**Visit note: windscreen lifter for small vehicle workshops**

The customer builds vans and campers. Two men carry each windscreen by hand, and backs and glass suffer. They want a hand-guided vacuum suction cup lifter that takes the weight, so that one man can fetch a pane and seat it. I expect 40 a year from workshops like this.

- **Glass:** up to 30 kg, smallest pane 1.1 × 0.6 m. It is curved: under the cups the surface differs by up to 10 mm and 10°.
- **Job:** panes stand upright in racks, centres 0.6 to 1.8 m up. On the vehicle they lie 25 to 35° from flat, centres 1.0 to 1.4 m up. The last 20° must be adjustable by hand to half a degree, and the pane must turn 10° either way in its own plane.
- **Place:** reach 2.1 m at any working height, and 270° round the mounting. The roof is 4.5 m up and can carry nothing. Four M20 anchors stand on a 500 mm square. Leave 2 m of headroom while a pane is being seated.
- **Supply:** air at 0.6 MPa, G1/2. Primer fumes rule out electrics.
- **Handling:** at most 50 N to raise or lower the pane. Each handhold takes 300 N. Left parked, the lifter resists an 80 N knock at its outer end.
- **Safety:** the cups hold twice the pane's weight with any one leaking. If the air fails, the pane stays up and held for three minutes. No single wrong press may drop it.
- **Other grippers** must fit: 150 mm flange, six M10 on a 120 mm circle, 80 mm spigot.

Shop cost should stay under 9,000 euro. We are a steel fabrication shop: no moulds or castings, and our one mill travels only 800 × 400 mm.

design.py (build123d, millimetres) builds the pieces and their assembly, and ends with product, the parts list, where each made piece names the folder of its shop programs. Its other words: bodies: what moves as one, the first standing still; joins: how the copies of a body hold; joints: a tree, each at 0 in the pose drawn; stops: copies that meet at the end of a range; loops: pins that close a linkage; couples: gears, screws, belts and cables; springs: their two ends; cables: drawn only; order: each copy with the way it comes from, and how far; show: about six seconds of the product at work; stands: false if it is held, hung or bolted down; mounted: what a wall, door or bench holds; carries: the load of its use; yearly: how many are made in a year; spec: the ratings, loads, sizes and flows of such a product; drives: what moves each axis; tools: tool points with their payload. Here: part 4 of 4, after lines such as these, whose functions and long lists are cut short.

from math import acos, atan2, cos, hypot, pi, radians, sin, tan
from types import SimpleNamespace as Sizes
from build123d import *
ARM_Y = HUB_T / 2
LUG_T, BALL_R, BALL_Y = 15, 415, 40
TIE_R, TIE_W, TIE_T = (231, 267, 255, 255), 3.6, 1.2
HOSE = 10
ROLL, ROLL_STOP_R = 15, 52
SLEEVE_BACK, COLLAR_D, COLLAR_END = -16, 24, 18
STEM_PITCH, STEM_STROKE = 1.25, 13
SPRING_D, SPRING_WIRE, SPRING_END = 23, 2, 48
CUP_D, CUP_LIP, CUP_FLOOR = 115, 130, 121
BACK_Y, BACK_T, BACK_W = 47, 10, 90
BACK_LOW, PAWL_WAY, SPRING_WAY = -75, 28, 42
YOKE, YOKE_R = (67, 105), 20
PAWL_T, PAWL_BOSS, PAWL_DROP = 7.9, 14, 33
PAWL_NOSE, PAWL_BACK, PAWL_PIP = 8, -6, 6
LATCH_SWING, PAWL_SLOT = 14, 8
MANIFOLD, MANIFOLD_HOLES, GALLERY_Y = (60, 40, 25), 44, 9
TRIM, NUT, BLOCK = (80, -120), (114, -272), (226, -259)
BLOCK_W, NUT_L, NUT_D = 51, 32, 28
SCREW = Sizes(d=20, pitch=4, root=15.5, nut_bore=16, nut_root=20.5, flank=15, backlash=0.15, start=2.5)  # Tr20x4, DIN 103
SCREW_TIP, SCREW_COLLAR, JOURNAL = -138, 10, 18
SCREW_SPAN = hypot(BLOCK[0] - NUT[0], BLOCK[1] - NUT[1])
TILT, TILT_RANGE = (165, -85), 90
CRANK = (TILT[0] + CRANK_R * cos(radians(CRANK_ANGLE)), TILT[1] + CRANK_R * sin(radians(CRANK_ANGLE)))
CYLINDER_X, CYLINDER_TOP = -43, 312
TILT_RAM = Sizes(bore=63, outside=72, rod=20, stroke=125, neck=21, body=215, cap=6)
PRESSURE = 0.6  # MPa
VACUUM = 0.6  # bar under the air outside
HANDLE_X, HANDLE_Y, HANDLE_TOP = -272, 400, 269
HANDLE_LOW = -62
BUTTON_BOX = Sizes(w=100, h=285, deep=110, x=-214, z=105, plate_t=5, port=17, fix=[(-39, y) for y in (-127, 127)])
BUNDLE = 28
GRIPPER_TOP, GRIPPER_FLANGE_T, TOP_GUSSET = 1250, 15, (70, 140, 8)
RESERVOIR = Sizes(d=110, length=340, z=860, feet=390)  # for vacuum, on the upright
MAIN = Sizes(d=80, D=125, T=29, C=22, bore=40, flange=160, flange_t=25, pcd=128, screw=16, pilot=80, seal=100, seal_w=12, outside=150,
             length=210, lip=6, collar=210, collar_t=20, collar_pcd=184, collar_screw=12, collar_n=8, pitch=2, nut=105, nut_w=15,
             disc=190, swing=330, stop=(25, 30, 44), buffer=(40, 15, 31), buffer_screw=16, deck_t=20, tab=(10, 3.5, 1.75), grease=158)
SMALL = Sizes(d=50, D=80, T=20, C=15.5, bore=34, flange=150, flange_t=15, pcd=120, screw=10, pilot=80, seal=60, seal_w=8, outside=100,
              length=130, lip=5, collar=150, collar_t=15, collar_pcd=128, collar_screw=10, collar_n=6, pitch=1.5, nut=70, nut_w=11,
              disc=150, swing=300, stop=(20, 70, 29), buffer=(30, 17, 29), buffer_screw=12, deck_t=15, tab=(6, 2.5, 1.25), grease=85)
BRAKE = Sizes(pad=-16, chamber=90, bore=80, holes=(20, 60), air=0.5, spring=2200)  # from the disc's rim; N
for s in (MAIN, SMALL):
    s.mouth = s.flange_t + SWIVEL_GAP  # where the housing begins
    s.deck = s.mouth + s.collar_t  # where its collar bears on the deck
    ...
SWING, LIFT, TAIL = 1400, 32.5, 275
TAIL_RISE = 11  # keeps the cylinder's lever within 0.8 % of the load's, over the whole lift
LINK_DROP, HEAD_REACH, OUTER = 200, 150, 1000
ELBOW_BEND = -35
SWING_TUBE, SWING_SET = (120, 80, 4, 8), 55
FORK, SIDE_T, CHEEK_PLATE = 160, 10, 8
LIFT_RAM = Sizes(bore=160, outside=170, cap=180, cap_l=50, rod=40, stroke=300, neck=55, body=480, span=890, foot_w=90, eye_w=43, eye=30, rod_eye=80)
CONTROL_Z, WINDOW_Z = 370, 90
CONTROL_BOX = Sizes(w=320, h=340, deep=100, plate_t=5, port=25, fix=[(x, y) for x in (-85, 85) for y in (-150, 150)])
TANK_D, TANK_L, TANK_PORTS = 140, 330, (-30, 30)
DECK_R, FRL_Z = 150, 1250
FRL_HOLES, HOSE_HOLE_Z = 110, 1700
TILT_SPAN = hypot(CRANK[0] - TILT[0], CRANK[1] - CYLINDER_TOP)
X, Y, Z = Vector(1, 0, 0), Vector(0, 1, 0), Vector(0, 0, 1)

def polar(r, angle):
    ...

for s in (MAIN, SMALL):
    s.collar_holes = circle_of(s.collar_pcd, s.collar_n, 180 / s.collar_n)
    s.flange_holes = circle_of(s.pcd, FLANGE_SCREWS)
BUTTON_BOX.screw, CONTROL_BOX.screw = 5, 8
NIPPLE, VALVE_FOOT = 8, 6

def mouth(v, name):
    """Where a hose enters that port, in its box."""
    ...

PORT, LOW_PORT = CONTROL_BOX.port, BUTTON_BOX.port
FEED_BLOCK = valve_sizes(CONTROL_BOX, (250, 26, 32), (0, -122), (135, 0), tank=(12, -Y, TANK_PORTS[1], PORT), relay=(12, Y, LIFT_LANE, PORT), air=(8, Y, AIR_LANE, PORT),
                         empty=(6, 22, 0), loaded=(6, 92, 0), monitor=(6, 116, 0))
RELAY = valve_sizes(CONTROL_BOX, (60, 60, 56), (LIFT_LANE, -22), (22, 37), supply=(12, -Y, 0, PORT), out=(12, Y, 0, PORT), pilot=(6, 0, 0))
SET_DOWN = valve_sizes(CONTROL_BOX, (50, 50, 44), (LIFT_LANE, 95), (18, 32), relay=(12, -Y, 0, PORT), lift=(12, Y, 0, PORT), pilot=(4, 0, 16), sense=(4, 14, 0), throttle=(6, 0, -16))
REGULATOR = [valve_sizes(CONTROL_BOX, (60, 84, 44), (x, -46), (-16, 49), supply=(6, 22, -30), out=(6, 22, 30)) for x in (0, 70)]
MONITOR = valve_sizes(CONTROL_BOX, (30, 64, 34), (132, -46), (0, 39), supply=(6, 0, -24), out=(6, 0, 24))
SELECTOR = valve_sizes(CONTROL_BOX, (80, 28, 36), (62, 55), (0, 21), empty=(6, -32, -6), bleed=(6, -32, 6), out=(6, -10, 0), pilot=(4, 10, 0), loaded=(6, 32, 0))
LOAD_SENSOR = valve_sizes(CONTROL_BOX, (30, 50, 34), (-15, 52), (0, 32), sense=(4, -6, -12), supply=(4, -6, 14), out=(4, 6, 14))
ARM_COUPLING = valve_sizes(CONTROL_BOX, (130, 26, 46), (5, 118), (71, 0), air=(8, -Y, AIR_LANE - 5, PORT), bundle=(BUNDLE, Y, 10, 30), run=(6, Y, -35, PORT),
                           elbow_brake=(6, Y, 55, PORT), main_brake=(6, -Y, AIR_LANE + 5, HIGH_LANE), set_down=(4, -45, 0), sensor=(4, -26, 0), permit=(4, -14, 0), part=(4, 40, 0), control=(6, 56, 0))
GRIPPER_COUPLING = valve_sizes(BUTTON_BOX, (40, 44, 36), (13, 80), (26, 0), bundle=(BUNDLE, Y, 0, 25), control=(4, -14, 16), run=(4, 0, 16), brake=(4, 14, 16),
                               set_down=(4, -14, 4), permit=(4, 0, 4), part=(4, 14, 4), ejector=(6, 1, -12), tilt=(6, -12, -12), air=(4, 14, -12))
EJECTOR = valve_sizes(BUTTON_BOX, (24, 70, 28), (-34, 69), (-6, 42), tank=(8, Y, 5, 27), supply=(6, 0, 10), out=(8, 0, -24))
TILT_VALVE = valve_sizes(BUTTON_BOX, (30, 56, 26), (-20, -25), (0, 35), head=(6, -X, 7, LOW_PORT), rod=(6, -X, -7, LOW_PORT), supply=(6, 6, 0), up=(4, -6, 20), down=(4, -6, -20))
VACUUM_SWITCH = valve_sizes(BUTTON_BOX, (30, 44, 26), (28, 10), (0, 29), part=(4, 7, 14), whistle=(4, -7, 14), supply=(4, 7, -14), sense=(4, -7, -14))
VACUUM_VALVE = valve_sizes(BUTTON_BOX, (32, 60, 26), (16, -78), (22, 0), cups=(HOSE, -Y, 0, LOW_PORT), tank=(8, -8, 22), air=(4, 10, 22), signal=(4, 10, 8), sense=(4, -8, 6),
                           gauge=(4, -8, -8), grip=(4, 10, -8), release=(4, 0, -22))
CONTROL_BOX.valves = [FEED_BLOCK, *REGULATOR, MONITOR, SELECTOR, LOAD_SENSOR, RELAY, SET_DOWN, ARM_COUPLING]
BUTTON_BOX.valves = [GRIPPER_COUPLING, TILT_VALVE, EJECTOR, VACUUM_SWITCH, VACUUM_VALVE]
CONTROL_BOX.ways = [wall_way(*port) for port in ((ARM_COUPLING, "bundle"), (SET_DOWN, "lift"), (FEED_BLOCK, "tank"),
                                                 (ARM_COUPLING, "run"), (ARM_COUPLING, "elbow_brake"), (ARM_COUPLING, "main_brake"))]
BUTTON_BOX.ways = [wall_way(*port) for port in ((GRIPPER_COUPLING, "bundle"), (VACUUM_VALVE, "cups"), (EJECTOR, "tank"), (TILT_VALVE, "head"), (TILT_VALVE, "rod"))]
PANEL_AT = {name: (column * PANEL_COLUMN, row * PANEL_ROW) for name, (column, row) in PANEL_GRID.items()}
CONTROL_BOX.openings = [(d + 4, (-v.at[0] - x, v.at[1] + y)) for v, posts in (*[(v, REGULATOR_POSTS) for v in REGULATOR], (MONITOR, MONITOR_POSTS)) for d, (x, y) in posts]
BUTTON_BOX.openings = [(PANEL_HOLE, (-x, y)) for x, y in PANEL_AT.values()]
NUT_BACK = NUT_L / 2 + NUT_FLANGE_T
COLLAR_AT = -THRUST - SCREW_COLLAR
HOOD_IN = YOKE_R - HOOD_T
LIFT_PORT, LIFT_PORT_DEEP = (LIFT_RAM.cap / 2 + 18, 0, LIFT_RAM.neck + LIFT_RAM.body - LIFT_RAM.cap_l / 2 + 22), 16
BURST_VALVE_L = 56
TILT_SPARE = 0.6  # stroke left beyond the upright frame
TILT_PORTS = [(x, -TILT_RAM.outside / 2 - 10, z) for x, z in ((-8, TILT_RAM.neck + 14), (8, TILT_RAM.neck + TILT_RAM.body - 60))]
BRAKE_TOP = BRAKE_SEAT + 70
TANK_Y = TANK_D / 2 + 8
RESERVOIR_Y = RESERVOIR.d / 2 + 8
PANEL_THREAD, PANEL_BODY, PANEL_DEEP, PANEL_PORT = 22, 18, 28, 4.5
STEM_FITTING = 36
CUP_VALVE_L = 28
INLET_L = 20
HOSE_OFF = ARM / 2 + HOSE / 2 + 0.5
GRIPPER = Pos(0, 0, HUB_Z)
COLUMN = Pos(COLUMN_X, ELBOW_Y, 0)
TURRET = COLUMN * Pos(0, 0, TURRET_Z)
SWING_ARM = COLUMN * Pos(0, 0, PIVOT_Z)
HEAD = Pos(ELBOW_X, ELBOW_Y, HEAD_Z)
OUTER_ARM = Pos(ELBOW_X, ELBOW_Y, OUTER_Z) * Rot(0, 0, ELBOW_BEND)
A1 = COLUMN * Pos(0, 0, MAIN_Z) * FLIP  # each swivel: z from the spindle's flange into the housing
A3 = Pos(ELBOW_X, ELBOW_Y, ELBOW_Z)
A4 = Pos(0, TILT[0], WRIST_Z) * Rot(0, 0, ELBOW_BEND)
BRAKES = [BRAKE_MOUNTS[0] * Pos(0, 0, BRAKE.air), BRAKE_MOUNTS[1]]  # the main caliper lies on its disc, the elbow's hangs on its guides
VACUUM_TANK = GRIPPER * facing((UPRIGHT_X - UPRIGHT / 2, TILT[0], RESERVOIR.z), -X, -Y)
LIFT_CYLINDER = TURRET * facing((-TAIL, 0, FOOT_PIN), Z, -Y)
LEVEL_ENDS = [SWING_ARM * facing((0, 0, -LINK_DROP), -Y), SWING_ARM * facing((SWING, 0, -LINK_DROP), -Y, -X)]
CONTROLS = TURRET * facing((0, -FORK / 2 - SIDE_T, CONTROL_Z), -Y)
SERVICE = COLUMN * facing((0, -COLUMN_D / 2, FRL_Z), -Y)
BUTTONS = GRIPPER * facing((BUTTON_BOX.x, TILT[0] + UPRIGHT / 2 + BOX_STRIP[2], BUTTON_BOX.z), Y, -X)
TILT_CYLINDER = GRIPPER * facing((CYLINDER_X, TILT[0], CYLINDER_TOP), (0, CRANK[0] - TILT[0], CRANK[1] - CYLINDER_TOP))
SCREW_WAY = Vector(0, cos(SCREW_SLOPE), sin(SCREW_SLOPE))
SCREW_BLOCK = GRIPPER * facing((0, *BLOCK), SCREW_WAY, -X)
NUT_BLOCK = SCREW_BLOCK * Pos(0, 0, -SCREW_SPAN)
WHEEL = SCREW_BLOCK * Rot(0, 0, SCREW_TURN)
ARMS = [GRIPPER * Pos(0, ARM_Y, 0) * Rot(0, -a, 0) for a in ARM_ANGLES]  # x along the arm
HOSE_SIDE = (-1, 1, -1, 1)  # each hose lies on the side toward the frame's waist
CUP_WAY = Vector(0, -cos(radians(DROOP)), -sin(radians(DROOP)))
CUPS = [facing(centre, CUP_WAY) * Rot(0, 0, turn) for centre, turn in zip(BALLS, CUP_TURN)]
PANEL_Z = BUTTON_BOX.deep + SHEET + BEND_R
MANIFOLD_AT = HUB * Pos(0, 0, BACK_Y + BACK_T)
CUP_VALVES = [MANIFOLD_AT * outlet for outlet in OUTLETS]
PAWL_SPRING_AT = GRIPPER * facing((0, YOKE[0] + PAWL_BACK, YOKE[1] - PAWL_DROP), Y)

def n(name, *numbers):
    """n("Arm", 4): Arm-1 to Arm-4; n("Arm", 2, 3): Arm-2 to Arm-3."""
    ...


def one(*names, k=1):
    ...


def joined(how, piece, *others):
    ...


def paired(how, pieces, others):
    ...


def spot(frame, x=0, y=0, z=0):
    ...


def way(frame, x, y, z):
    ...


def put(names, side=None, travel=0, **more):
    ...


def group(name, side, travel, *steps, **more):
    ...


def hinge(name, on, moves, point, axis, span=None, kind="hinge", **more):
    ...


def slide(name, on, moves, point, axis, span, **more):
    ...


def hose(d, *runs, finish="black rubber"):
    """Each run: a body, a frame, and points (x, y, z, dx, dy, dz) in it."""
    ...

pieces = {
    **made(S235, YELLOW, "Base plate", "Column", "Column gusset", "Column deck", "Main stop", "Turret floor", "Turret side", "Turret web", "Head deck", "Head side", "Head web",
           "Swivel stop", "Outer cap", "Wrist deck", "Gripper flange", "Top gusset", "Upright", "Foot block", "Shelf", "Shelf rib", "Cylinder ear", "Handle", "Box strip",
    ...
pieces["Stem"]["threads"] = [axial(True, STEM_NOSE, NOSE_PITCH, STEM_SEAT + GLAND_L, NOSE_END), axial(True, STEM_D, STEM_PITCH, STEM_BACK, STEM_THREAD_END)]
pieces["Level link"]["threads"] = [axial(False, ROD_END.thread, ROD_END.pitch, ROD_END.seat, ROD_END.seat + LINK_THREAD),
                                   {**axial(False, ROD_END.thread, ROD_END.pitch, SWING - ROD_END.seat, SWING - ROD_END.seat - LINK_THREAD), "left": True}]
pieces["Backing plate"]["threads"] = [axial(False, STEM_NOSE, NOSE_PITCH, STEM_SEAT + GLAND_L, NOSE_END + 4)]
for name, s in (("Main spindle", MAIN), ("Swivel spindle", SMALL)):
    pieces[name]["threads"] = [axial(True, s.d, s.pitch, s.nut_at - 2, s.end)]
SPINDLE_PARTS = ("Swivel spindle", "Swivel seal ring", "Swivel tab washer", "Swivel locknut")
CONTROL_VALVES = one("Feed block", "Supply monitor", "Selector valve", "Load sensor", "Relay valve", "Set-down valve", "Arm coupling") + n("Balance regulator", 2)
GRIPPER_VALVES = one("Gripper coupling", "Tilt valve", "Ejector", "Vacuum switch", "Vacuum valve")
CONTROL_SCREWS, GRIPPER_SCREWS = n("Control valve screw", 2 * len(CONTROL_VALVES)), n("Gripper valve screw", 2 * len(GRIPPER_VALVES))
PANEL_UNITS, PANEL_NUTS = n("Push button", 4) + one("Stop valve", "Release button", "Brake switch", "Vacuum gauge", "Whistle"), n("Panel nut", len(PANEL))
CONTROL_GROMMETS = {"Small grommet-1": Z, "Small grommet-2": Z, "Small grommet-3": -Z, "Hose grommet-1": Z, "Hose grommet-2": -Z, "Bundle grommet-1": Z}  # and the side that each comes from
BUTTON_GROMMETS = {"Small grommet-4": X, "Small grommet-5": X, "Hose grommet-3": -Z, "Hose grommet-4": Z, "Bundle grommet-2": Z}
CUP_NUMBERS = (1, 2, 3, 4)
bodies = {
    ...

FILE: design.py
    "turret": one("Main spindle", "Main seal ring", "Main tab washer", "Main locknut", "Main disc", "Main buffer", "Main buffer screw", "Turret floor", "Turret web", "Air tank", "Control box",
                  "Control plate", "Control lid", "Rod end ball") + CONTROL_VALVES + n("Main bearing cone", 2) + n("Turret screw", 6) + n("Turret side", 2) + n("Tank screw", 4)
    + n("Control box screw", 4) + CONTROL_SCREWS + n("Lid screw", 4) + n("Pivot bearing inner", 2) + n("Bearing spacer", 2) + n("Pivot pin", 3)
    + n("Pin screw", 6) + n("Link spacer", 2) + n("Foot spacer", 2) + n("Fork shim", 6) + list(CONTROL_GROMMETS),
    "swing arm": one("Swing tube", "Tail pin") + n("Root cheek", 2) + n("Nose cheek", 2) + n("Pivot boss", 2) + n("Pivot bearing outer", 4) + n("Pin screw", 11, 12) + n("Tail spacer", 2)
    + n("Boss screw", 8) + n("Bundle strap", 3),
    "level link": one("Level link", "Rod end", "Rod end nut", "Left rod end", "Left rod end nut"),
    "lift barrel": one("Lift cylinder", "Burst valve") + n("Foot bush", 2),
    "lift piston": one("Lift rod", "Tail bush"),
    "head": one("Head deck", "Head web", "Swivel stop", "Swivel housing", "Left rod end ball") + n("Head side", 2) + n("Elbow brake screw", 2) + n("Swivel housing screw", 6)
    + n("Swivel bearing cup", 2) + n("Swivel seal", 2) + n("Pivot bearing inner", 3, 4) + n("Bearing spacer", 3, 4) + n("Pivot pin", 4, 5) + n("Pin screw", 7, 10) + n("Link spacer", 3, 4)
    + n("Fork shim", 7, 10) + n("Brake guide", 3, 4) + ["Grease nipple-2"],
    "elbow caliper": ["Brake-2"],
    "elbow brake": ["Brake piston-2"],
    "outer arm": one(*SPINDLE_PARTS, "Elbow disc", "Arm flange", "Outer tube", "Outer cap", "Wrist deck", "Arm grommet", "Stop buffer", "Elbow buffer screw", "Arm guard")
    + n("Guard screw", 4)
    + one("Swivel stop", "Swivel housing", k=2)
    + n("Swivel bearing cone", 2) + n("Arm flange screw", 6) + n("Swivel housing screw", 7, 12) + n("Swivel bearing cup", 3, 4) + n("Swivel seal", 3, 4) + ["Grease nipple-3"],
    "upright": one(*SPINDLE_PARTS, "Stop buffer", k=2) + one("Wrist buffer screw", "Flange guard", "Wrist pin") + n("Guard screw", 5, 8) + n("Swivel bearing cone", 3, 4) + n("Gripper flange screw", 6) + GRIPPER_VALVES
    + one("Gripper flange", "Top gusset", "Upright", "Foot block", "Shelf", "Handle", "Box strip", "Button box", "Button plate", "Button lid", "Vacuum tank", "Tilt shaft", "Foot screw",
          "Shaft washer", "Shaft screw", "Eye pin", "Pin clip") + n("Shelf rib", 2) + n("Cylinder ear", 2) + n("Button box screw", 2) + GRIPPER_SCREWS
    + n("Lid screw", 5, 8) + n("Vacuum tank screw", 2) + PANEL_UNITS + PANEL_NUTS + list(BUTTON_GROMMETS),
    "tilt barrel": ["Tilt cylinder-1"],
    "tilt piston": ["Tilt rod-1"],
    "tilt frame": one("Tilt boss", "Crank pin", "Crank spacer", "Trim pin", "Trim spacer", "Trim washer", "Washer screw") + ["Pin clip-2"] + n("Tilt plate", 2) + n("Tilt bush", 2)
    + n("Cap screw", 9) + n("Trunnion pin", 2) + n("Trunnion spacer", 2),
    "screw block": one("Bearing block", "Grease plug") + n("Screw bush", 2) + n("Trunnion bush", 3, 4),
    "handwheel": one("Trim screw", "Wheel sleeve", "Wheel key", "Handwheel", "Wheel washer", "Wheel nut") + one("Trim washer", "Washer screw", k=2),
    "nut block": one("Nut block", "Trim nut") + n("Nut trunnion", 2),
    "carrier": one("Back plate", "Spigot", "Roll bearing inner", "Retainer", "Retainer screw", "Hood", "Manifold", "Inlet fitting", "Pawl spring") + n("Spigot screw", 4)
    + n("Latch bush screw", 6) + n("Cup valve", 4)
    + [copy for name in ("Carrier link", "Link boss", "Boss ring", "Nut pad", "Trim bush", "Trunnion bush", "Yoke cheek", "Latch bush", "Manifold screw") for copy in n(name, 2)],
    "latch": one("Latch shaft", "Latch knob", "Knob screw", "Pawl"),
    "x-frame": one("Hub", "Hub cover", "Roll bearing outer", "Index plate", "Roll stop pin", "Clamp front", "Clamp back", "Grip") + n("Index screw", 2) + n("Grip screw", 2)
    + [copy for name in ("Cover screw", "Arm", "Tip plate", "Lug", "Cable tie", "Clamp screw", "Ball seat") for copy in n(name, 4)],
    **{f"sleeve {k}": one("Ball", "Guide sleeve", "Sleeve circlip", "Stem spring", k=k) for k in CUP_NUMBERS},
    **{f"cup {k}": one("Stem", "Stem seal", "Stem nut", "Stem fitting", "Backing plate", "Suction cup", k=k) + n("Cup screw", 4 * k - 3, 4 * k) for k in CUP_NUMBERS},
}

# Welds are MAG fillets, but for a butt weld under the upright and TIG seams on the hood.
joins = [
    *joined("weld", "Column-1", "Base plate-1", "Column deck-1", n("Column gusset", 4)),
    *joined("weld", "Base plate-1", n("Column gusset", 4)),
    *joined("weld", "Column deck-1", "Main stop-1"),
    *joined("weld", "Turret floor-1", "Turret web-1", n("Turret side", 2)),
    *joined("weld", "Turret web-1", n("Turret side", 2)),
    *joined("weld", "Swing tube-1", n("Root cheek", 2), n("Nose cheek", 2)),
    *joined("weld", "Head deck-1", "Swivel stop-1", "Head web-1", n("Head side", 2)),
    *joined("weld", "Head web-1", n("Head side", 2)),
    *joined("weld", "Outer tube-1", one("Arm flange", "Outer cap", "Wrist deck")),
    *joined("weld", "Wrist deck-1", "Swivel stop-2"),
    *joined("weld", "Upright-1", one("Gripper flange", "Top gusset", "Foot block", "Shelf", "Handle", "Box strip"), n("Shelf rib", 2)),
    *joined("weld", "Gripper flange-1", "Top gusset-1"),
    *joined("weld", "Foot block-1", "Handle-1"),
    *joined("weld", "Shelf-1", n("Shelf rib", 2), n("Cylinder ear", 2)),
    *joined("weld", "Tilt boss-1", n("Tilt plate", 2)),
    *joined("weld", "Back plate-1", n("Carrier link", 2), n("Yoke cheek", 2)),
    *joined("weld", "Hood-1", n("Yoke cheek", 2)),
    *[join for name in ("Link boss", "Boss ring", "Nut pad") for join in paired("weld", n("Carrier link", 2), n(name, 2))],
    *joined("weld", "Hub-1", n("Arm", 4)),
    *paired("weld", n("Arm", 4), n("Tip plate", 4)),
    *paired("weld", n("Tip plate", 4), n("Lug", 4)),
    *joined("press", "Main housing-1", n("Main bearing cup", 2), n("Main seal", 2)),
    *[join for k in (1, 2) for join in joined("press", f"Swivel housing-{k}", n("Swivel bearing cup", 2 * k - 1, 2 * k), n("Swivel seal", 2 * k - 1, 2 * k))],
    *[join for k in (1, 2) for join in joined("press", f"Pivot boss-{k}", n("Pivot bearing outer", 2 * k - 1, 2 * k))],
    *joined("press", "Lift cylinder-1", n("Foot bush", 2)),
    *joined("press", "Lift rod-1", "Tail bush-1"),
    *joined("press", "Tilt boss-1", n("Tilt bush", 2)),
    *paired("press", n("Link boss", 2), n("Trim bush", 2)),
    *paired("press", n("Carrier link", 2), n("Trunnion bush", 2)),
    *joined("press", "Nut block-1", "Trim nut-1", n("Nut trunnion", 2)),
    *joined("press", "Bearing block-1", n("Screw bush", 2), n("Trunnion bush", 3, 4)),
    *joined("press", "Hub-1", "Roll bearing outer-1", "Roll stop pin-1"),
    *paired("press", n("Lug", 4), n("Ball seat", 4)),
    *joined("snap", "Column-1", n("Column grommet", 2)),
    *joined("snap", "Control box-1", CONTROL_GROMMETS),
    *joined("snap", "Button box-1", BUTTON_GROMMETS),
    *joined("snap", "Outer tube-1", "Arm grommet-1"),
    *paired("snap", n("Sleeve circlip", 4), n("Guide sleeve", 4)),
    *paired("snap", n("Pin clip", 2), one("Eye pin", "Crank pin")),
    *paired("tie", n("Cable tie", 4), n("Arm", 4)),
    *joined("tie", "Swing tube-1", n("Bundle strap", 3)),
]

NUT_TRAVEL = (-SCREW_SPAN - NUT_L / 2 - SCREW_TIP, COLLAR_AT + SCREW_SPAN - NUT_BACK)  # to the stop washer, to the collar
WHEEL_RANGE = (-round(360 * NUT_TRAVEL[0] / SCREW.pitch), round(360 * NUT_TRAVEL[1] / SCREW.pitch))

HALF_SWING, HALF_MAIN = SMALL.swing / 2, MAIN.swing / 2
ELBOW_RANGE = (-HALF_SWING - ELBOW_BEND, HALF_SWING - ELBOW_BEND)
WRIST_RANGE = (-HALF_SWING + ELBOW_BEND + 90, HALF_SWING + ELBOW_BEND + 90)
ROD_WAY = way(TILT_CYLINDER, 0, 0, 1)

joints = [
    hinge("main swivel", "column", "turret", spot(A1), Z, (-HALF_MAIN, HALF_MAIN), holds_by="hand"),
    slide("main caliper", "column", "main caliper", spot(BRAKES[0], BRAKE.holes[0]), Z, (0, BRAKE.air)),
    slide("main brake", "main caliper", "main brake", spot(BRAKES[0], BRAKE.pad), Z, (0, 2 * BRAKE.air)),
    hinge("lift", "turret", "swing arm", spot(SWING_ARM), -Y, (-LIFT, LIFT)),
    hinge("link", "turret", "level link", spot(LEVEL_ENDS[0]), -Y),
    hinge("level", "swing arm", "head", spot(SWING_ARM, SWING), -Y),
    hinge("lift barrel", "turret", "lift barrel", spot(LIFT_CYLINDER), -Y),
    slide("lift stroke", "lift barrel", "lift piston", spot(LIFT_CYLINDER, z=LIFT_RAM.neck + LIFT_RAM.body), Z, (-LIFT_RAM.stroke / 2, LIFT_RAM.stroke / 2)),
    hinge("elbow", "head", "outer arm", spot(A3), Z, ELBOW_RANGE, holds_by="hand"),
    slide("elbow caliper", "head", "elbow caliper", spot(BRAKES[1], BRAKE.holes[0]), Z, (0, BRAKE.air)),
    slide("elbow brake", "elbow caliper", "elbow brake", spot(BRAKES[1], BRAKE.pad), -Z, (0, 2 * BRAKE.air), after={"elbow caliper": BRAKE.air}),
    hinge("wrist", "outer arm", "upright", spot(A4), Z, WRIST_RANGE, holds_by="hand"),
    hinge("tilt", "upright", "tilt frame", spot(GRIPPER, 0, *TILT), X, (0, TILT_RANGE)),
    hinge("tilt barrel", "upright", "tilt barrel", spot(TILT_CYLINDER), X),
    slide("tilt stroke", "tilt barrel", "tilt piston", spot(TILT_CYLINDER, z=TILT_RAM.neck + TILT_RAM.body), ROD_WAY, (TILT_SPARE - TILT_RAM.stroke, TILT_SPARE)),
    hinge("trim", "tilt frame", "carrier", spot(GRIPPER, 0, *TRIM), X),
    hinge("screw block", "tilt frame", "screw block", spot(SCREW_BLOCK), X),
    hinge("handwheel", "screw block", "handwheel", spot(SCREW_BLOCK), -SCREW_WAY, WHEEL_RANGE, holds_by=["Trim screw-1", "Trim nut-1"]),
    slide("trim travel", "screw block", "nut block", spot(NUT_BLOCK), SCREW_WAY, (-NUT_TRAVEL[0], NUT_TRAVEL[1])),
    hinge("latch", "carrier", "latch", spot(GRIPPER, 0, *YOKE), X, (0, LATCH_SWING)),
    hinge("roll", "carrier", "x-frame", spot(GRIPPER, 0, ARM_Y), Y, (-ROLL, ROLL), after={"latch": LATCH_SWING}, holds_by=["Pawl-1", "Index plate-1"]),
    *[hinge(f"ball {k}", "x-frame", f"sleeve {k}", spot(cup), CUP_WAY, kind="ball", slack=True) for k, cup in zip(CUP_NUMBERS, CUPS)],
    *[slide(f"plunger {k}", f"sleeve {k}", f"cup {k}", spot(cup), -CUP_WAY, (0, STEM_STROKE)) for k, cup in zip(CUP_NUMBERS, CUPS)],
]

stops = [
    *[{"joint": joint, "at": end, "between": pair} for joint, pair, span in (
        ("main swivel", one("Main buffer", "Main stop"), (-HALF_MAIN, HALF_MAIN)), ("elbow", one("Stop buffer", "Swivel stop"), ELBOW_RANGE),
        ("wrist", one("Stop buffer", "Swivel stop", k=2), WRIST_RANGE)) for end in span],
    {"joint": "handwheel", "at": WHEEL_RANGE[0], "between": ["Trim washer-2", "Trim nut-1"]},
    {"joint": "handwheel", "at": WHEEL_RANGE[1], "between": ["Trim screw-1", "Trim nut-1"]},
    {"joint": "latch", "at": 0, "between": ["Pawl-1", "Index plate-1"]},
    {"joint": "latch", "at": LATCH_SWING, "between": ["Pawl-1", "Hood-1"]},
    *[{"joint": "roll", "at": end, "between": ["Roll stop pin-1", "Back plate-1"]} for end in (-ROLL, ROLL)],
    *[{"joint": f"plunger {k}", "at": end, "between": [f"{name}-{k}", f"Guide sleeve-{k}"]} for k in CUP_NUMBERS for end, name in ((0, "Stem nut"), (STEM_STROKE, "Stem"))],
]

# Air is the only supply: 0.6 MPa, about 300 l/min, at the G1/2 inlet of the service unit, which has a lockable shut-off.
# Rail 1, 12 mm hose: service unit > main spindle > check valve and tank > feed block in the control box. The tank's drain empties it for service.
# Rail 2, 8 mm hose: feed block > arm coupling > bundle > gripper coupling > tilt valve, ejector and vacuum valve.
# Rail 3, control air: feed block > supply monitor > bundle > stop valve > buttons and brake switch > set-down button, brakes, and the pilot of the lift's blocking valve.
#   The stop button, a cut line or a supply under 0.5 MPa vents it: the blocking valve traps the lift's air, the brakes' springs close,
#   the tilt valve centres and the buttons are dead. The cups keep their vacuum. Under 0.5 MPa the monitor also blows its whistle.
# Lift cylinder: feed block > relay > set-down valve > 12 mm hose > burst valve > blocking valve > rod side. The selector gives the relay the
#   empty regulator's 0.34 MPa, or the loaded one's 0.42 while the vacuum switch reports the glass. The burst valve shuts if the hose lets go.
# Setting down: while its button is held, the set-down valve cuts off the relay and bleeds the cylinder through a throttle into the empty
#   regulator's line. Hanging glass sinks at 60 mm/s and keeps the cylinder at 0.41 MPa; only when it rests does that fall to 0.34. Under
#   0.36 MPa the load sensor passes the set-down button's air on to the shrouded release button, which takes the other hand.
# Brakes: the brake switch feeds both calipers by one 6 mm hose each, and so frees them; it also feeds the set-down button and the lift's blocking valve.
#   Turned off, it parks the arm, traps the lift's air and cuts off set-down, and with it release; tilt and grip work on.
# Tilt cylinder: two hold-to-run buttons pilot the tilt valve, which feeds it by two 6 mm hoses; centred, it vents both, so that the pilot checks seat.
# Cups: the ejector keeps the 3 l reservoir at -65 to -75 kPa, and draws air only to top it up. Grip and release pilot the vacuum valve:
#   reservoir > 10 mm hose > manifold > four check valves > four 10 mm hoses > hollow stems. While it grips, it feeds the vacuum switch, which
#   reports the glass from -60 kPa on and blows the whistle short of that. Without air, a leak of 0.2 l/min leaves -35 kPa after five minutes.
# The bundle is one 8 mm and six 4 mm hoses in a sleeve, drawn as one

BOX_PLACES = {id(CONTROL_BOX): ("turret", CONTROLS), id(BUTTON_BOX): ("upright", BUTTONS)}
LOOP_Y, LOOP_Z, LOOP_LANES = 100, 56, (22, 27, 32, 37)  # the coil that lets the button lid lift 150 mm with its hoses on


def leaving(v, name):
    return (*mouth(v, name), *v.ports[name][2])


def entering(v, name):
    return (*mouth(v, name), *-v.ports[name][2])


def at_wall(v, name, beyond=10, sense=1):
    """In line with a port, just outside the box; sense -1 leads inward."""
    (x, y, z), out = mouth(v, name), v.ports[name][2]
    return (out.X * (v.box.w / 2 + beyond) if out.X else x, out.Y * (v.box.h / 2 + beyond) if out.Y else y, z, *out * sense)


def inner_hose(box, d, *points):
    return hose(d, (*BOX_PLACES[id(box)], *points), finish="blue plastic")


def arch(d, a, b, out):
    """The points of a hose between two mouths that face the same way."""
    bend, span = 3.2 * d, Vector(b.X - a.X, b.Y - a.Y)
    along, top = span.normalized(), max(a.Z * out.Z, b.Z * out.Z) * out.Z + bend * out.Z
    crown = [a + along * bend, b - along * bend] if span.length > 2.5 * bend else [(a + b) / 2]
    return [(*a, *out), *[(p.X, p.Y, top, *along) for p in crown], (*b, *-out)]


def piped(a, start, b, end):
    """From port to port: an arch between two on top; straight between two that face each other, plugged before the valves are screwed down."""
    d, _, out = a.ports[start]
    return inner_hose(a.box, d, *(arch(d, mouth(a, start), mouth(b, end), Z) if out.Z else (leaving(a, start), entering(b, end))))


def panel_port(name, side):
    x, y = PANEL_AT[name]
    return Vector(x + side * PANEL_PORT, y, PANEL_Z - PANEL_DEEP - NIPPLE)


def lid_hose(k, name, side, v, port):
    """From a unit in the lid, round one or both ends of the box, to its valve."""
    a, b, lane, z, bend = panel_port(name, side), mouth(v, port), LOOP_LANES[k % 4], LOOP_Z + 4 * (k // 4), 13
    start, end = (1 if p.X > 0 else -1 for p in (a, b))
    up = 1 if a.Y + b.Y < 0 else -1
    turns = [(start, up), (-start, -up)][:1 + (start == end or up * b.Y > LOOP_Y - 3 * bend)]
    last = -turns[-1][1]
    points = [(*a, 0, 0, -1), (a.X, a.Y + up * bend, z, 0, up, 0)]
    for across_, along in turns:
        points += [(across_ * lane, along * LOOP_Y, z, 0, along, 0), (0, along * (LOOP_Y + lane), z, -across_, 0, 0), (-across_ * lane, along * LOOP_Y, z, 0, -along, 0)]
    points += [(b.X, b.Y - last * bend, max(z, b.Z + bend), 0, last, 0), (*b, 0, 0, -1)]
    if up * (up * LOOP_Y - a.Y) < 3 * bend:
        del points[2]
    if last * (b.Y + last * LOOP_Y) < 3 * bend:
        del points[-3]
    return inner_hose(BUTTON_BOX, 4, *points)


def cup_hose(k, *loop):
    """From its check valve, under the arm's tie, round a slack loop, into the stem."""
    side, up = (1, -1, -1, 1)[k], (1, 1, -1, -1)[k]
    start = (side * (MANIFOLD[0] / 2 + CUP_VALVE_L), BACK_Y + BACK_T + MANIFOLD[2] / 2, up * GALLERY_Y, side, 0, 0)
    return hose(HOSE, ("carrier", GRIPPER, start), ("x-frame", GRIPPER, (side * 140, 52, up * (41 + side * 8), side, -0.35, up * 0.62)),
                ("x-frame", ARMS[k], (TIE_R[k], 0, HOSE_SIDE[k] * HOSE_OFF, 1, 0, 0)), ("x-frame", GRIPPER, *loop),
                (f"cup {k + 1}", CUPS[k], (0, 0, SLEEVE_BACK - 6 - STEM_FITTING, 0, 0, 1)))


def tilt_hose(name, port, low):
    return hose(6, ("upright", BUTTONS, leaving(TILT_VALVE, name), at_wall(TILT_VALVE, name, 4)),
                ("tilt barrel", TILT_CYLINDER, (port[0] - 32, port[1] - 4, low, 1, 0, 0), (port[0], port[1], low - 34, 0, 0, -1), (port[0], port[1], port[2] + 16, 0, 0, -1)), finish="black rubber")


PORT_Y = -FORK / 2 - SIDE_T - PORT
TANK_PORT = (FORK / 2 + SIDE_T + TANK_Y, CONTROL_Z - TANK_L / 2 - 16)
BOX_TOP, HOSE_RISE = CONTROL_BOX.h / 2 + 10, HOSE_HOLE_Z - FRL_Z
ON_ARM = SWING_TUBE[0] / 2
BRAKE_PORT = (BRAKE.pad, 0, BRAKE_TOP + NIPPLE, 0, 0, -1)
LID_HOSES = [("stop", -1, GRIPPER_COUPLING, "control"), ("set down", -1, GRIPPER_COUPLING, "run"), ("brake", 1, GRIPPER_COUPLING, "brake"), ("set down", 1, GRIPPER_COUPLING, "set_down"),
             ("release", -1, GRIPPER_COUPLING, "permit"), ("release", 1, VACUUM_VALVE, "release"), ("grip", 1, VACUUM_VALVE, "grip"), ("gauge", 0, VACUUM_VALVE, "gauge"),
             ("tilt up", 1, TILT_VALVE, "up"), ("tilt down", 1, TILT_VALVE, "down"), ("whistle", 0, VACUUM_SWITCH, "whistle")]
PANEL_CHAIN = [(("stop", 1), ("brake", -1)), (("brake", 1), ("set down", -1)), *[((a, -1), (b, -1)) for a, b in (("brake", "tilt down"), ("tilt down", "tilt up"), ("tilt down", "grip"))]]

cables = [
    hose(12, ("column", SERVICE, (101, 0, 34, 1, 0, 0), (165, 70, 55, 0, 1, 0.2), (150, HOSE_RISE - 80, 95, -0.1, 1, 0), (80, HOSE_RISE, 100, -1, 0, 0), (0, HOSE_RISE, 20, 0, 0, -1), (0, HOSE_RISE, -40, 0, 0, -1)),
         ("column", COLUMN, (-7, 0, HOSE_HOLE_Z + 80, 0, 0, 1)),
         ("turret", TURRET, (-7, 0, 20, 0, 0, 1), (TANK_PORTS[0], 85, WINDOW_Z, 0, 1, 0), (TANK_PORTS[0], *TANK_PORT, 0, 0, 1)), finish="blue plastic"),
    hose(12, ("turret", TURRET, (TANK_PORTS[1], *TANK_PORT, 0, 0, -1), (TANK_PORTS[1], 85, WINDOW_Z, 0, -1, 0), (TANK_PORTS[1], -55, WINDOW_Z, 0, -1, 0), (TANK_PORTS[1], PORT_Y, WINDOW_Z + 60, 0, 0, 1)),
         ("turret", CONTROLS, entering(FEED_BLOCK, "tank")), finish="blue plastic"),
    piped(FEED_BLOCK, "relay", RELAY, "supply"), piped(RELAY, "out", SET_DOWN, "relay"), piped(FEED_BLOCK, "air", ARM_COUPLING, "air"),
    piped(FEED_BLOCK, "monitor", MONITOR, "supply"), piped(MONITOR, "out", ARM_COUPLING, "control"),
    *[run for name, v in zip(("empty", "loaded"), REGULATOR) for run in (piped(FEED_BLOCK, name, v, "supply"), piped(v, "out", SELECTOR, name))],
    piped(SELECTOR, "out", RELAY, "pilot"), piped(ARM_COUPLING, "part", SELECTOR, "pilot"),
    piped(ARM_COUPLING, "set_down", SET_DOWN, "pilot"), piped(SET_DOWN, "throttle", SELECTOR, "bleed"), piped(SET_DOWN, "sense", LOAD_SENSOR, "sense"),
    piped(ARM_COUPLING, "sensor", LOAD_SENSOR, "supply"), piped(LOAD_SENSOR, "out", ARM_COUPLING, "permit"),
    hose(12, ("turret", CONTROLS, leaving(SET_DOWN, "lift"), at_wall(SET_DOWN, "lift", 130), (-190, BOX_TOP + 235, PORT - 4, -1, 0, 0)),
         ("lift barrel", LIFT_CYLINDER, (*LIFT_PORT[:2], LIFT_PORT[2] + BURST_VALVE_L, 0, 0, -1)), finish="blue plastic"),
    hose(6, ("turret", CONTROLS, leaving(ARM_COUPLING, "run"), at_wall(ARM_COUPLING, "run"), (-90, BOX_TOP + 55, PORT + 40, -1, 0, 0.4), (-220, BOX_TOP + 35, PORT + 80, -1, -0.2, 0)),
         ("lift barrel", LIFT_CYLINDER, (LIFT_RAM.cap / 2 + 44, 0, LIFT_RAM.neck + LIFT_RAM.body - LIFT_RAM.cap_l / 2, -1, 0, 0)), finish="blue plastic"),
    hose(6, ("turret", CONTROLS, leaving(ARM_COUPLING, "main_brake"), at_wall(ARM_COUPLING, "main_brake", 30)),
         ("turret", TURRET, (-15, -85, WINDOW_Z + 10, 0.3, 1, -0.3), (10, 0, 10, 0, 0, -1)),
         ("column", COLUMN, (10, 0, HOSE_HOLE_Z + 80, 0, 0, -1), (0, 70, HOSE_HOLE_Z, 0, 1, 0), (0, 120, HOSE_HOLE_Z, 0, 1, 0), (0, MAIN.disc + BRAKE.pad, HOSE_HOLE_Z + 60, 0, 0, 1)),
         ("main caliper", BRAKES[0], BRAKE_PORT), finish="blue plastic"),
    hose(6, ("turret", CONTROLS, leaving(ARM_COUPLING, "elbow_brake"), at_wall(ARM_COUPLING, "elbow_brake", 210)),
         ("swing arm", SWING_ARM, (200, -70, 190, 1, 0.4, 0), (450, -22, ON_ARM + 4, 1, 0, 0), (SWING - 350, -22, ON_ARM + 4, 1, 0, 0)),
         ("head", HEAD, (-130, -26, 470, 1, 0, 0), (SMALL.disc + BRAKE.pad, 0, 200, 0, 0, -1)), ("elbow caliper", BRAKES[1], BRAKE_PORT), finish="blue plastic"),
    hose(BUNDLE, ("turret", CONTROLS, leaving(ARM_COUPLING, "bundle"), at_wall(ARM_COUPLING, "bundle", 290)),
         ("swing arm", SWING_ARM, (200, -50, 230, 1, 0.4, 0), (520, 0, ON_ARM + BUNDLE / 2 + 1, 1, 0, 0), (SWING - 400, 0, ON_ARM + BUNDLE / 2 + 1, 1, 0, 0)),
         ("head", HEAD, (-150, 0, 490, 1, 0, 0), (0, 0, 330, 0, 0, -1), (0, 0, 150, 0, 0, -1)),
         ("outer arm", OUTER_ARM, (0, 0, 62, 0, 0, -1), (98, 0, -38, 1, 0, 0), (OUTER - 350, 0, -25, 1, 0, 0), (OUTER - 236, 0, 90, 0, 0, 1), (OUTER - 118, 0, 208, 1, 0, 0), (OUTER, 0, 90, 0, 0, -1)),
         ("upright", GRIPPER, (0, TILT[0], GRIPPER_TOP - 30, 0, 0, -1), (-115, 240, GRIPPER_TOP - 290, -0.5, 0.15, -0.85), (-232, 230, 440, 0, 0, -1)),
         ("upright", BUTTONS, at_wall(GRIPPER_COUPLING, "bundle", 20, -1), entering(GRIPPER_COUPLING, "bundle"))),
    piped(GRIPPER_COUPLING, "ejector", EJECTOR, "supply"), piped(GRIPPER_COUPLING, "tilt", TILT_VALVE, "supply"), piped(GRIPPER_COUPLING, "air", VACUUM_VALVE, "air"),
    piped(EJECTOR, "out", VACUUM_VALVE, "tank"), piped(VACUUM_VALVE, "signal", VACUUM_SWITCH, "supply"), piped(VACUUM_VALVE, "sense", VACUUM_SWITCH, "sense"),
    piped(VACUUM_SWITCH, "part", GRIPPER_COUPLING, "part"),
    *[lid_hose(k, *run) for k, run in enumerate(LID_HOSES)],
    *[inner_hose(BUTTON_BOX, 4, *arch(4, panel_port(*a), panel_port(*b), -Z)) for a, b in PANEL_CHAIN],
    hose(8, ("upright", VACUUM_TANK, (0, -RESERVOIR.length / 2 - NIPPLE, RESERVOIR_Y, 0, -1, 0)),
         ("upright", BUTTONS, at_wall(EJECTOR, "tank", 200, -1), entering(EJECTOR, "tank"))),
    tilt_hose("head", TILT_PORTS[0], 242),
    tilt_hose("rod", TILT_PORTS[1], 256),
    hose(HOSE, ("upright", BUTTONS, leaving(VACUUM_VALVE, "cups"), at_wall(VACUUM_VALVE, "cups", 20)),
         ("upright", GRIPPER, (-190, 158, -116, 0.6, -0.8, 0), (-115, 116, -88, 0.75, 0, 0.65)),
         ("carrier", GRIPPER, (-45, 142, -8, 0.9, 0, 0.4), (0, BACK_Y + BACK_T + MANIFOLD[2] + INLET_L, 0, 0, -1, 0))),
    cup_hose(0, (290, 62, 128, 0.5, 0.8, 0.3), (335, 150, 175, 0.6, 0.3, 0.7)),
    cup_hose(1, (-322, 66, 134, -0.6, 0.75, 0.25), (-380, 156, 182, -0.1, 0.1, 1)),
    cup_hose(2, (-307, 70, -118, -0.7, 0.7, -0.14), (-368, 142, -128, -0.7, 0.7, -0.12), (-408, 150, -154, 0, -0.6, -0.8)),
    cup_hose(3, (266, 21, -103, 1, 0.05, -0.05), (298, 28, -107, 1, 0.4, -0.12), (352, 98, -115, 0.5, 0.85, -0.08), (384, 162, -141, 0.15, 0, -1)),
]


def cartridge(size, k, axis, deep):
    """Builds a swivel on the bench, where its locknut sets the preload and is then locked; axis points from the spindle's flange into the housing."""
    inner, outer = 2 * k - 1, 2 * k
    return [put(f"{size} housing-{k}"),
            put(one(f"{size} bearing cup", f"{size} bearing cone", k=inner), -axis, 60), put(f"{size} seal-{inner}", -axis, 30),
            put(f"{size} spindle-{k}", -axis, deep),
            put(one(f"{size} bearing cup", f"{size} bearing cone", k=outer), axis, 80), put(f"{size} seal ring-{k}", axis, 50), put(f"{size} seal-{outer}", axis, 50),
            put(f"{size} tab washer-{k}", axis, 30), put(f"{size} locknut-{k}", axis, 30)]


def both_sides(name, axis, travel, first=1):
    return [put(f"{name}-{first}", -axis, travel), put(f"{name}-{first + 1}", axis, travel)]


def pivot(k, name=None):
    return [put(name or f"Pivot pin-{k}", -Y, 220), put(n("Pin screw", 2 * k - 1, 2 * k), -Y, 30)]


ARM_WAYS = [way(arm, 1, 0, 0) for arm in ARMS]
OUTER_WAY = Vector(way(OUTER_ARM, 1, 0, 0))
SCREW_UP = way(SCREW_BLOCK, 0, 1, 0)

order = [
    put("Base plate-1"), put("Column-1", Z, 50),
    *[put(f"Column gusset-{k + 1}", (*polar(1, 45 + 90 * k), 1), 100) for k in range(4)],
    put("Column deck-1", Z, 50), put("Main stop-1", Z, 50), put(n("Levelling screw", 4), Z, 50),
    *both_sides("Column grommet", Y, 20), put("Air service unit-1", -Y, 50), put(n("Service unit screw", 2), -Y, 100),
    *group("main swivel", Z, 320, *cartridge("Main", 1, -Z, 300)), put(n("Main housing screw", 8), Z, 60),
    put("Grease nipple-1", X, 80), put("Column cover-1", X, 20), put(n("Column cover screw", 2), X, 20),
    put("Main disc-1", Z, 80),
    put(one("Brake", "Brake piston"), Y, 120), put(n("Brake packer", 2), Y, 60), put(n("Brake guide", 2), Z, 40), put(n("Main brake screw", 2), Z, 70),
    *group("turret", Z, 60, put("Turret floor-1"), put("Turret web-1", Z, 30), *both_sides("Turret side", Y, 40)), put(n("Turret screw", 6), Z, 70),
    put("Main buffer-1", X, 80), put("Main buffer screw-1", -Z, 100),
    put("Air tank-1", Y, 60), put(n("Tank screw", 4), Y, 40),
    put("Control box-1", -Y, 60), *[put(name, side, 20) for name, side in CONTROL_GROMMETS.items()],
    put("Control plate-1", -Y, 120), put(n("Control box screw", 4), -Y, 120), put(CONTROL_VALVES, -Y, 120), put(CONTROL_SCREWS, -Y, 120),
    put("Control lid-1", -Y, 50), put(n("Lid screw", 2), X, 20), put(n("Lid screw", 3, 4), -X, 20),
    *group("level link", X, 200, put("Level link-1"),
           *[step for name, side in (("Rod end", -X), ("Left rod end", X)) for step in group(name.lower(), side, 50, put(one(name, f"{name} ball")), put(f"{name} nut-1", -side, 60))]),
    put(n("Link spacer", 2), -X, 150), put(n("Fork shim", 3, 4), -X, 150), *pivot(2),
    *group("swing arm", Z, 200, put("Swing tube-1"), *both_sides("Root cheek", Y, 30), *both_sides("Nose cheek", Y, 30), put(n("Pivot boss", 2), -Y, 170), put(n("Boss screw", 8), -Y, 30),
           *[put(one("Pivot bearing outer", "Pivot bearing inner", k=k), Y * (-1) ** k, 40) for k in (1, 2, 3, 4)]),
    put(n("Bearing spacer", 2), Z, 120), put(n("Fork shim", 2), Z, 120), *pivot(1),
    *group("lift cylinder", -X, 200, put(one("Lift cylinder", "Lift rod")), *both_sides("Foot bush", Y, 40), put("Tail bush-1", Y, 50), put("Burst valve-1", Z, 20)),
    put(n("Foot spacer", 2), -X, 100), put(n("Fork shim", 5, 6), -X, 100), *pivot(3), put(n("Tail spacer", 2), -X, 100), *pivot(6, "Tail pin-1"),
    *group("head", X, 200, put("Head deck-1"), put("Head web-1", Z, 30), *both_sides("Head side", Y, 30), put("Swivel stop-1", -Z, 30)),
    put(n("Bearing spacer", 3, 4), Z, 120), put(n("Fork shim", 7, 8), Z, 120), *pivot(4),
    put(n("Link spacer", 3, 4), path=[[0, 0, 60], [-120, 0, 0]]), put(n("Fork shim", 9, 10), -X, 100), *pivot(5),
    *group("elbow", -Z, 200, *cartridge("Swivel", 1, Z, 200)), put(n("Swivel housing screw", 6), Z, 150), put("Grease nipple-2", X, 20),
    put("Elbow disc-1", -Z, 60), put(one("Brake", "Brake piston", k=2), X, 120), put(n("Brake guide", 3, 4), -Z, 40), put(n("Elbow brake screw", 2), -Z, 60),
    *group("outer arm", -Z, 60, put("Outer tube-1"), put("Arm flange-1", Z, 30), put("Outer cap-1", -OUTER_WAY, 60), put("Wrist deck-1", -Z, 30), put("Swivel stop-2", -Z, 30),
           put("Arm grommet-1", Z, 40)),
    put(n("Arm flange screw", 6), -Z, 200), put("Stop buffer-1", -Y, 120), put("Elbow buffer screw-1", Z, 100),
    put("Arm guard-1", -Z, 60), put(n("Guard screw", 4), -Z, 60),
    *group("wrist", -Z, 200, *cartridge("Swivel", 2, Z, 200)), put(n("Swivel housing screw", 7, 12), Z, 150), put("Grease nipple-3", OUTER_WAY, 20),
    *group("upright", -Z, 60, put("Upright-1"), put("Foot block-1", -Z, 30), put("Gripper flange-1", Z, 30), put("Top gusset-1", X, 100), put("Shelf-1", X, 30),
           put(n("Shelf rib", 2), X, 120), put(n("Cylinder ear", 2), -Z, 30), put("Handle-1", -X, 30), put("Box strip-1", Y, 30)),
    put(n("Gripper flange screw", 6), -Z, 50), put("Stop buffer-2", -Y, 40), put("Wrist buffer screw-1", Z, 80),
    put("Flange guard-1", -Z, 30), put(n("Guard screw", 5, 8), -Z, 60), put("Wrist pin-1", -Z, 60),
    put("Vacuum tank-1", -X, 40), put(n("Vacuum tank screw", 2), -X, 30),
    put("Button box-1", Y, 80), *[put(name, side, 20) for name, side in BUTTON_GROMMETS.items()],
    put("Button plate-1", Y, 120), put(n("Button box screw", 2), Y, 120), put(GRIPPER_VALVES, Y, 120), put(GRIPPER_SCREWS, Y, 120),
    *group("button panel", Y, 60, put("Button lid-1"), put(PANEL_UNITS, Y, 50), put(PANEL_NUTS, -Y, 50)),
    put(n("Lid screw", 5, 6), -X, 20), put(n("Lid screw", 7, 8), X, 20),
    put("Tilt shaft-1", X, 60), put("Foot screw-1", Y, 50),
    *group("tilt frame", X, 160, put("Tilt boss-1"), *both_sides("Tilt plate", X, 30), *both_sides("Tilt bush", X, 50)), put("Shaft washer-1", X, 20), put("Shaft screw-1", X, 40),
    put(one("Tilt cylinder", "Tilt rod"), Y, 120), put("Eye pin-1", X, 70), put("Pin clip-1", Y, 40), put("Crank spacer-1", Y, 60), put("Crank pin-1", X, 160), put("Pin clip-2", Y, 50),
    *group("carrier", -Y, 160, put("Back plate-1"), put(n("Carrier link", 2), Y, 30), *both_sides("Link boss", X, 40), put("Boss ring-1", X, 12), put("Boss ring-2", -X, 12),
           put(n("Nut pad", 2), -Z, 60), *both_sides("Yoke cheek", X, 30), put("Hood-1", Z, 80), *both_sides("Trim bush", X, 40), *both_sides("Trunnion bush", X, 30),
           *group("pawl", None, 0, put("Pawl-1"), put("Pawl spring-1", Y, 30), path=[[0, 0, SPRING_WAY + PAWL_DROP - YOKE[1]], [0, -70, 0]]),
           *both_sides("Latch bush", X, 70), put(n("Latch bush screw", 3), -X, 30), put(n("Latch bush screw", 4, 6), X, 30), put("Latch shaft-1", -X, 170),
           put("Latch knob-1", X, 40), put("Knob screw-1", -Z, 20), put("Spigot-1", -Y, 30), put(n("Spigot screw", 4), Y, 40),
           *group("manifold", Y, 60, put("Manifold-1"), put("Inlet fitting-1", Y, 20), put(n("Cup valve", 2), X, 20), put(n("Cup valve", 3, 4), -X, 20)),
           put(n("Manifold screw", 2), Y, 50),
           *group("nut block", -Z, 80, put("Nut block-1"), put("Trim nut-1", SCREW_WAY, 50)), *both_sides("Nut trunnion", X, 40), put("Trim spacer-1", -Y, 80)),
    put("Trim pin-1", -X, 150), put(n("Cap screw", 3), -X, 30), put("Trim washer-1", X, 20), put("Washer screw-1", X, 30),
    put("Trim screw-1", SCREW_WAY, 60, lead=SCREW.pitch, at=spot(SCREW_BLOCK)), put("Trim washer-2", -SCREW_WAY, 20), put("Washer screw-2", -SCREW_WAY, 30),
    *group("screw block", SCREW_WAY, 160, put("Bearing block-1"), *both_sides("Screw bush", SCREW_WAY, 30), *both_sides("Trunnion bush", X, 30, 3), put("Grease plug-1", SCREW_UP, 20)),
    put(n("Trunnion spacer", 2), -Z, 60), *both_sides("Trunnion pin", X, 70), put(n("Cap screw", 4, 6), -X, 30), put(n("Cap screw", 7, 9), X, 30),
    put("Wheel sleeve-1", SCREW_WAY, 120), put("Wheel key-1", way(WHEEL, 1, 0, 0), 20), put("Handwheel-1", SCREW_WAY, 70), put("Wheel washer-1", SCREW_WAY, 30), put("Wheel nut-1", SCREW_WAY, 30),
    *group("x-frame", -Y, 80, put("Hub-1"), *[put(f"{name}-{k + 1}", out, 30) for name in ("Arm", "Tip plate", "Lug") for k, out in enumerate(ARM_WAYS)],
           put(one("Roll bearing outer", "Roll bearing inner"), -Y, 60), put("Index plate-1", Y, 20), put(n("Index screw", 2), Y, 30), put("Roll stop pin-1", Y, 30),
           *[put(one("Ball seat", "Ball", k=k), Y, 60) for k in CUP_NUMBERS]),
    put("Retainer-1", -Y, 30), put("Retainer screw-1", -Y, 40), put("Hub cover-1", -Y, 30), put(n("Cover screw", 4), -Y, 30),
    *group("grip", Y, 40, put("Clamp back-1"), put("Grip-1", Y, 20), put(n("Grip screw", 2), -Y, 30)), put("Clamp front-1", -Y, 20), put(n("Clamp screw", 4), Y, 70),
    put(n("Guide sleeve", 4), CUP_WAY, 70), put(n("Sleeve circlip", 4), -CUP_WAY, 30), put(n("Stem spring", 4), CUP_WAY, 40), put(n("Stem", 4), CUP_WAY, 100),
    put(n("Stem nut", 4), -CUP_WAY, 30), put(n("Stem fitting", 4), -CUP_WAY, 30), put(n("Stem seal", 4), CUP_WAY, 30),
    put(n("Backing plate", 4), CUP_WAY, 30), put(n("Suction cup", 4), CUP_WAY, 30), put(n("Cup screw", 16), CUP_WAY, 40),
    put(n("Cable tie", 4) + n("Bundle strap", 3), in_place="tied"),
]

LIFT_TORQUE = round(PRESSURE * pi / 4 * (LIFT_RAM.bore ** 2 - LIFT_RAM.rod ** 2) * TAIL / 1000)
RAM_FORCE = round(PRESSURE * pi / 4 * TILT_RAM.bore ** 2)
TILT_TORQUE = round(RAM_FORCE * (CYLINDER_TOP - TILT[1]) * (CRANK[0] - TILT[0]) / TILT_SPAN / 1000)
PAYLOAD = 30
AT_THE_CAR = {"main swivel": 25, "elbow": -35, "wrist": 50}
TOOL_POINT = spot(GRIPPER, 0, BALL_Y + CUP_LIP * CUP_WAY.Y, CUP_LIP * CUP_WAY.Z)

product = {
    "name": "Pneumatic assist manipulator with X-frame vacuum gripper",
    "yearly": 40,
    "pieces": pieces,
    "bodies": bodies,
    "joins": joins,
    "joints": joints,
    "stops": stops,
    "loops": [
        {"between": ["level link", "head"], "at": spot(LEVEL_ENDS[1]), "axis": [0, 1, 0]},
        {"between": ["lift piston", "swing arm"], "at": spot(SWING_ARM, -TAIL, 0, TAIL_RISE), "axis": [0, 1, 0]},
        {"between": ["tilt piston", "tilt frame"], "at": spot(GRIPPER, CYLINDER_X, *CRANK), "axis": [1, 0, 0]},
        {"between": ["nut block", "carrier"], "at": spot(NUT_BLOCK), "axis": [1, 0, 0]},
    ],
    "couples": [{"follows": "trim travel", "drive": "handwheel", "ratio": SCREW.pitch / 360, "between": ["Trim nut-1", "Trim screw-1"]}],
    "springs": [
        {"copy": "Pawl spring-1", "from": ["latch", spot(PAWL_SPRING_AT)], "to": ["carrier", spot(PAWL_SPRING_AT, z=HOOD_IN - PAWL_BACK)]},
        *[{"copy": f"Stem spring-{k}", "from": [f"sleeve {k}", spot(cup, z=COLLAR_END)], "to": [f"cup {k}", spot(cup, z=SPRING_END)]} for k, cup in zip(CUP_NUMBERS, CUPS)],
    ],
    # The brake of lift and tilt is air that the blocking valve and the pilot checks trap
    "drives": [
        {"joint": "lift", "by": ["Lift cylinder-1", "Lift rod-1"], "rated": LIFT_TORQUE, "peak": LIFT_TORQUE, "speed": 10, "brake": True},
        {"joint": "tilt", "by": ["Tilt cylinder-1", "Tilt rod-1"], "rated": TILT_TORQUE, "peak": TILT_TORQUE, "speed": 25, "brake": True},
        *[{"joint": joint, "by": one("Brake", "Brake piston", k=k), "rated": BRAKE.spring, "peak": BRAKE.spring, "speed": 10, "brake": True} for k, joint in ((1, "main brake"), (2, "elbow brake"))],
    ],
    "tools": [{"on": "Hub-1", "at": TOOL_POINT, "payload_kg": PAYLOAD}],
    "carries": [{"on": n("Backing plate", 4), "newtons": round(PAYLOAD * 9.81)}],  # the glass hangs on the cups, which pass its weight to these
    "cables": cables,
    "order": order,
    "show": [
        {"move": {"lift": -14, "main swivel": -12, "elbow": 10, "wrist": 2}, "seconds": 1.2},
        {"move": {f"plunger {k}": 12 for k in CUP_NUMBERS}, "seconds": 0.4},
        {"move": {"lift": 20, **AT_THE_CAR, **{f"plunger {k}": 0 for k in CUP_NUMBERS}}, "seconds": 1.8},
        {"move": {"tilt": 60, "lift": 0, **AT_THE_CAR}, "seconds": 1.4},
        {"move": {"handwheel": 1800}, "seconds": 1},
        {"move": {"latch": LATCH_SWING}, "seconds": 0.2},
        {"move": {"roll": 10}, "seconds": 0.4},
        {"move": {"roll": 0}, "seconds": 0.4},
        {"move": {"latch": 0}, "seconds": 0.2},
        {"move": {"lift": 0, "main swivel": 0, "elbow": 0, "wrist": 0, "tilt": 0, "handwheel": 0}, "seconds": 1.8},
    ],
    "stands": False,
    "mounted": ["Base plate-1"],  # by four M20 floor anchors, set on site
    "spec": {
        "grams": 360000,
        "flows": [  # a vacuum, given as its difference in pressure
            {"of": "air", "bar": VACUUM, "in": spot(CUP_VALVES[3], z=CUP_VALVE_L - 2), "out": spot(MANIFOLD_AT, z=MANIFOLD[2] + INLET_L - 2), "bore": 5},
            {"of": "air", "bar": VACUUM, "in": spot(CUPS[0], z=CUP_FLOOR - 2), "out": spot(CUPS[0], z=SLEEVE_BACK - STEM_FITTING - 4), "bore": 5},
        ],
        "loads": [{"on": "Handle-1", "newtons": 300, "way": [1, 0, 0], "at": spot(GRIPPER, HANDLE_X, HANDLE_Y, (HANDLE_TOP + HANDLE_LOW) / 2)}],
        "mates": [["Gripper flange-1", "PCD 120"], ["Base plate-1", "holes 500"]],
    },
}
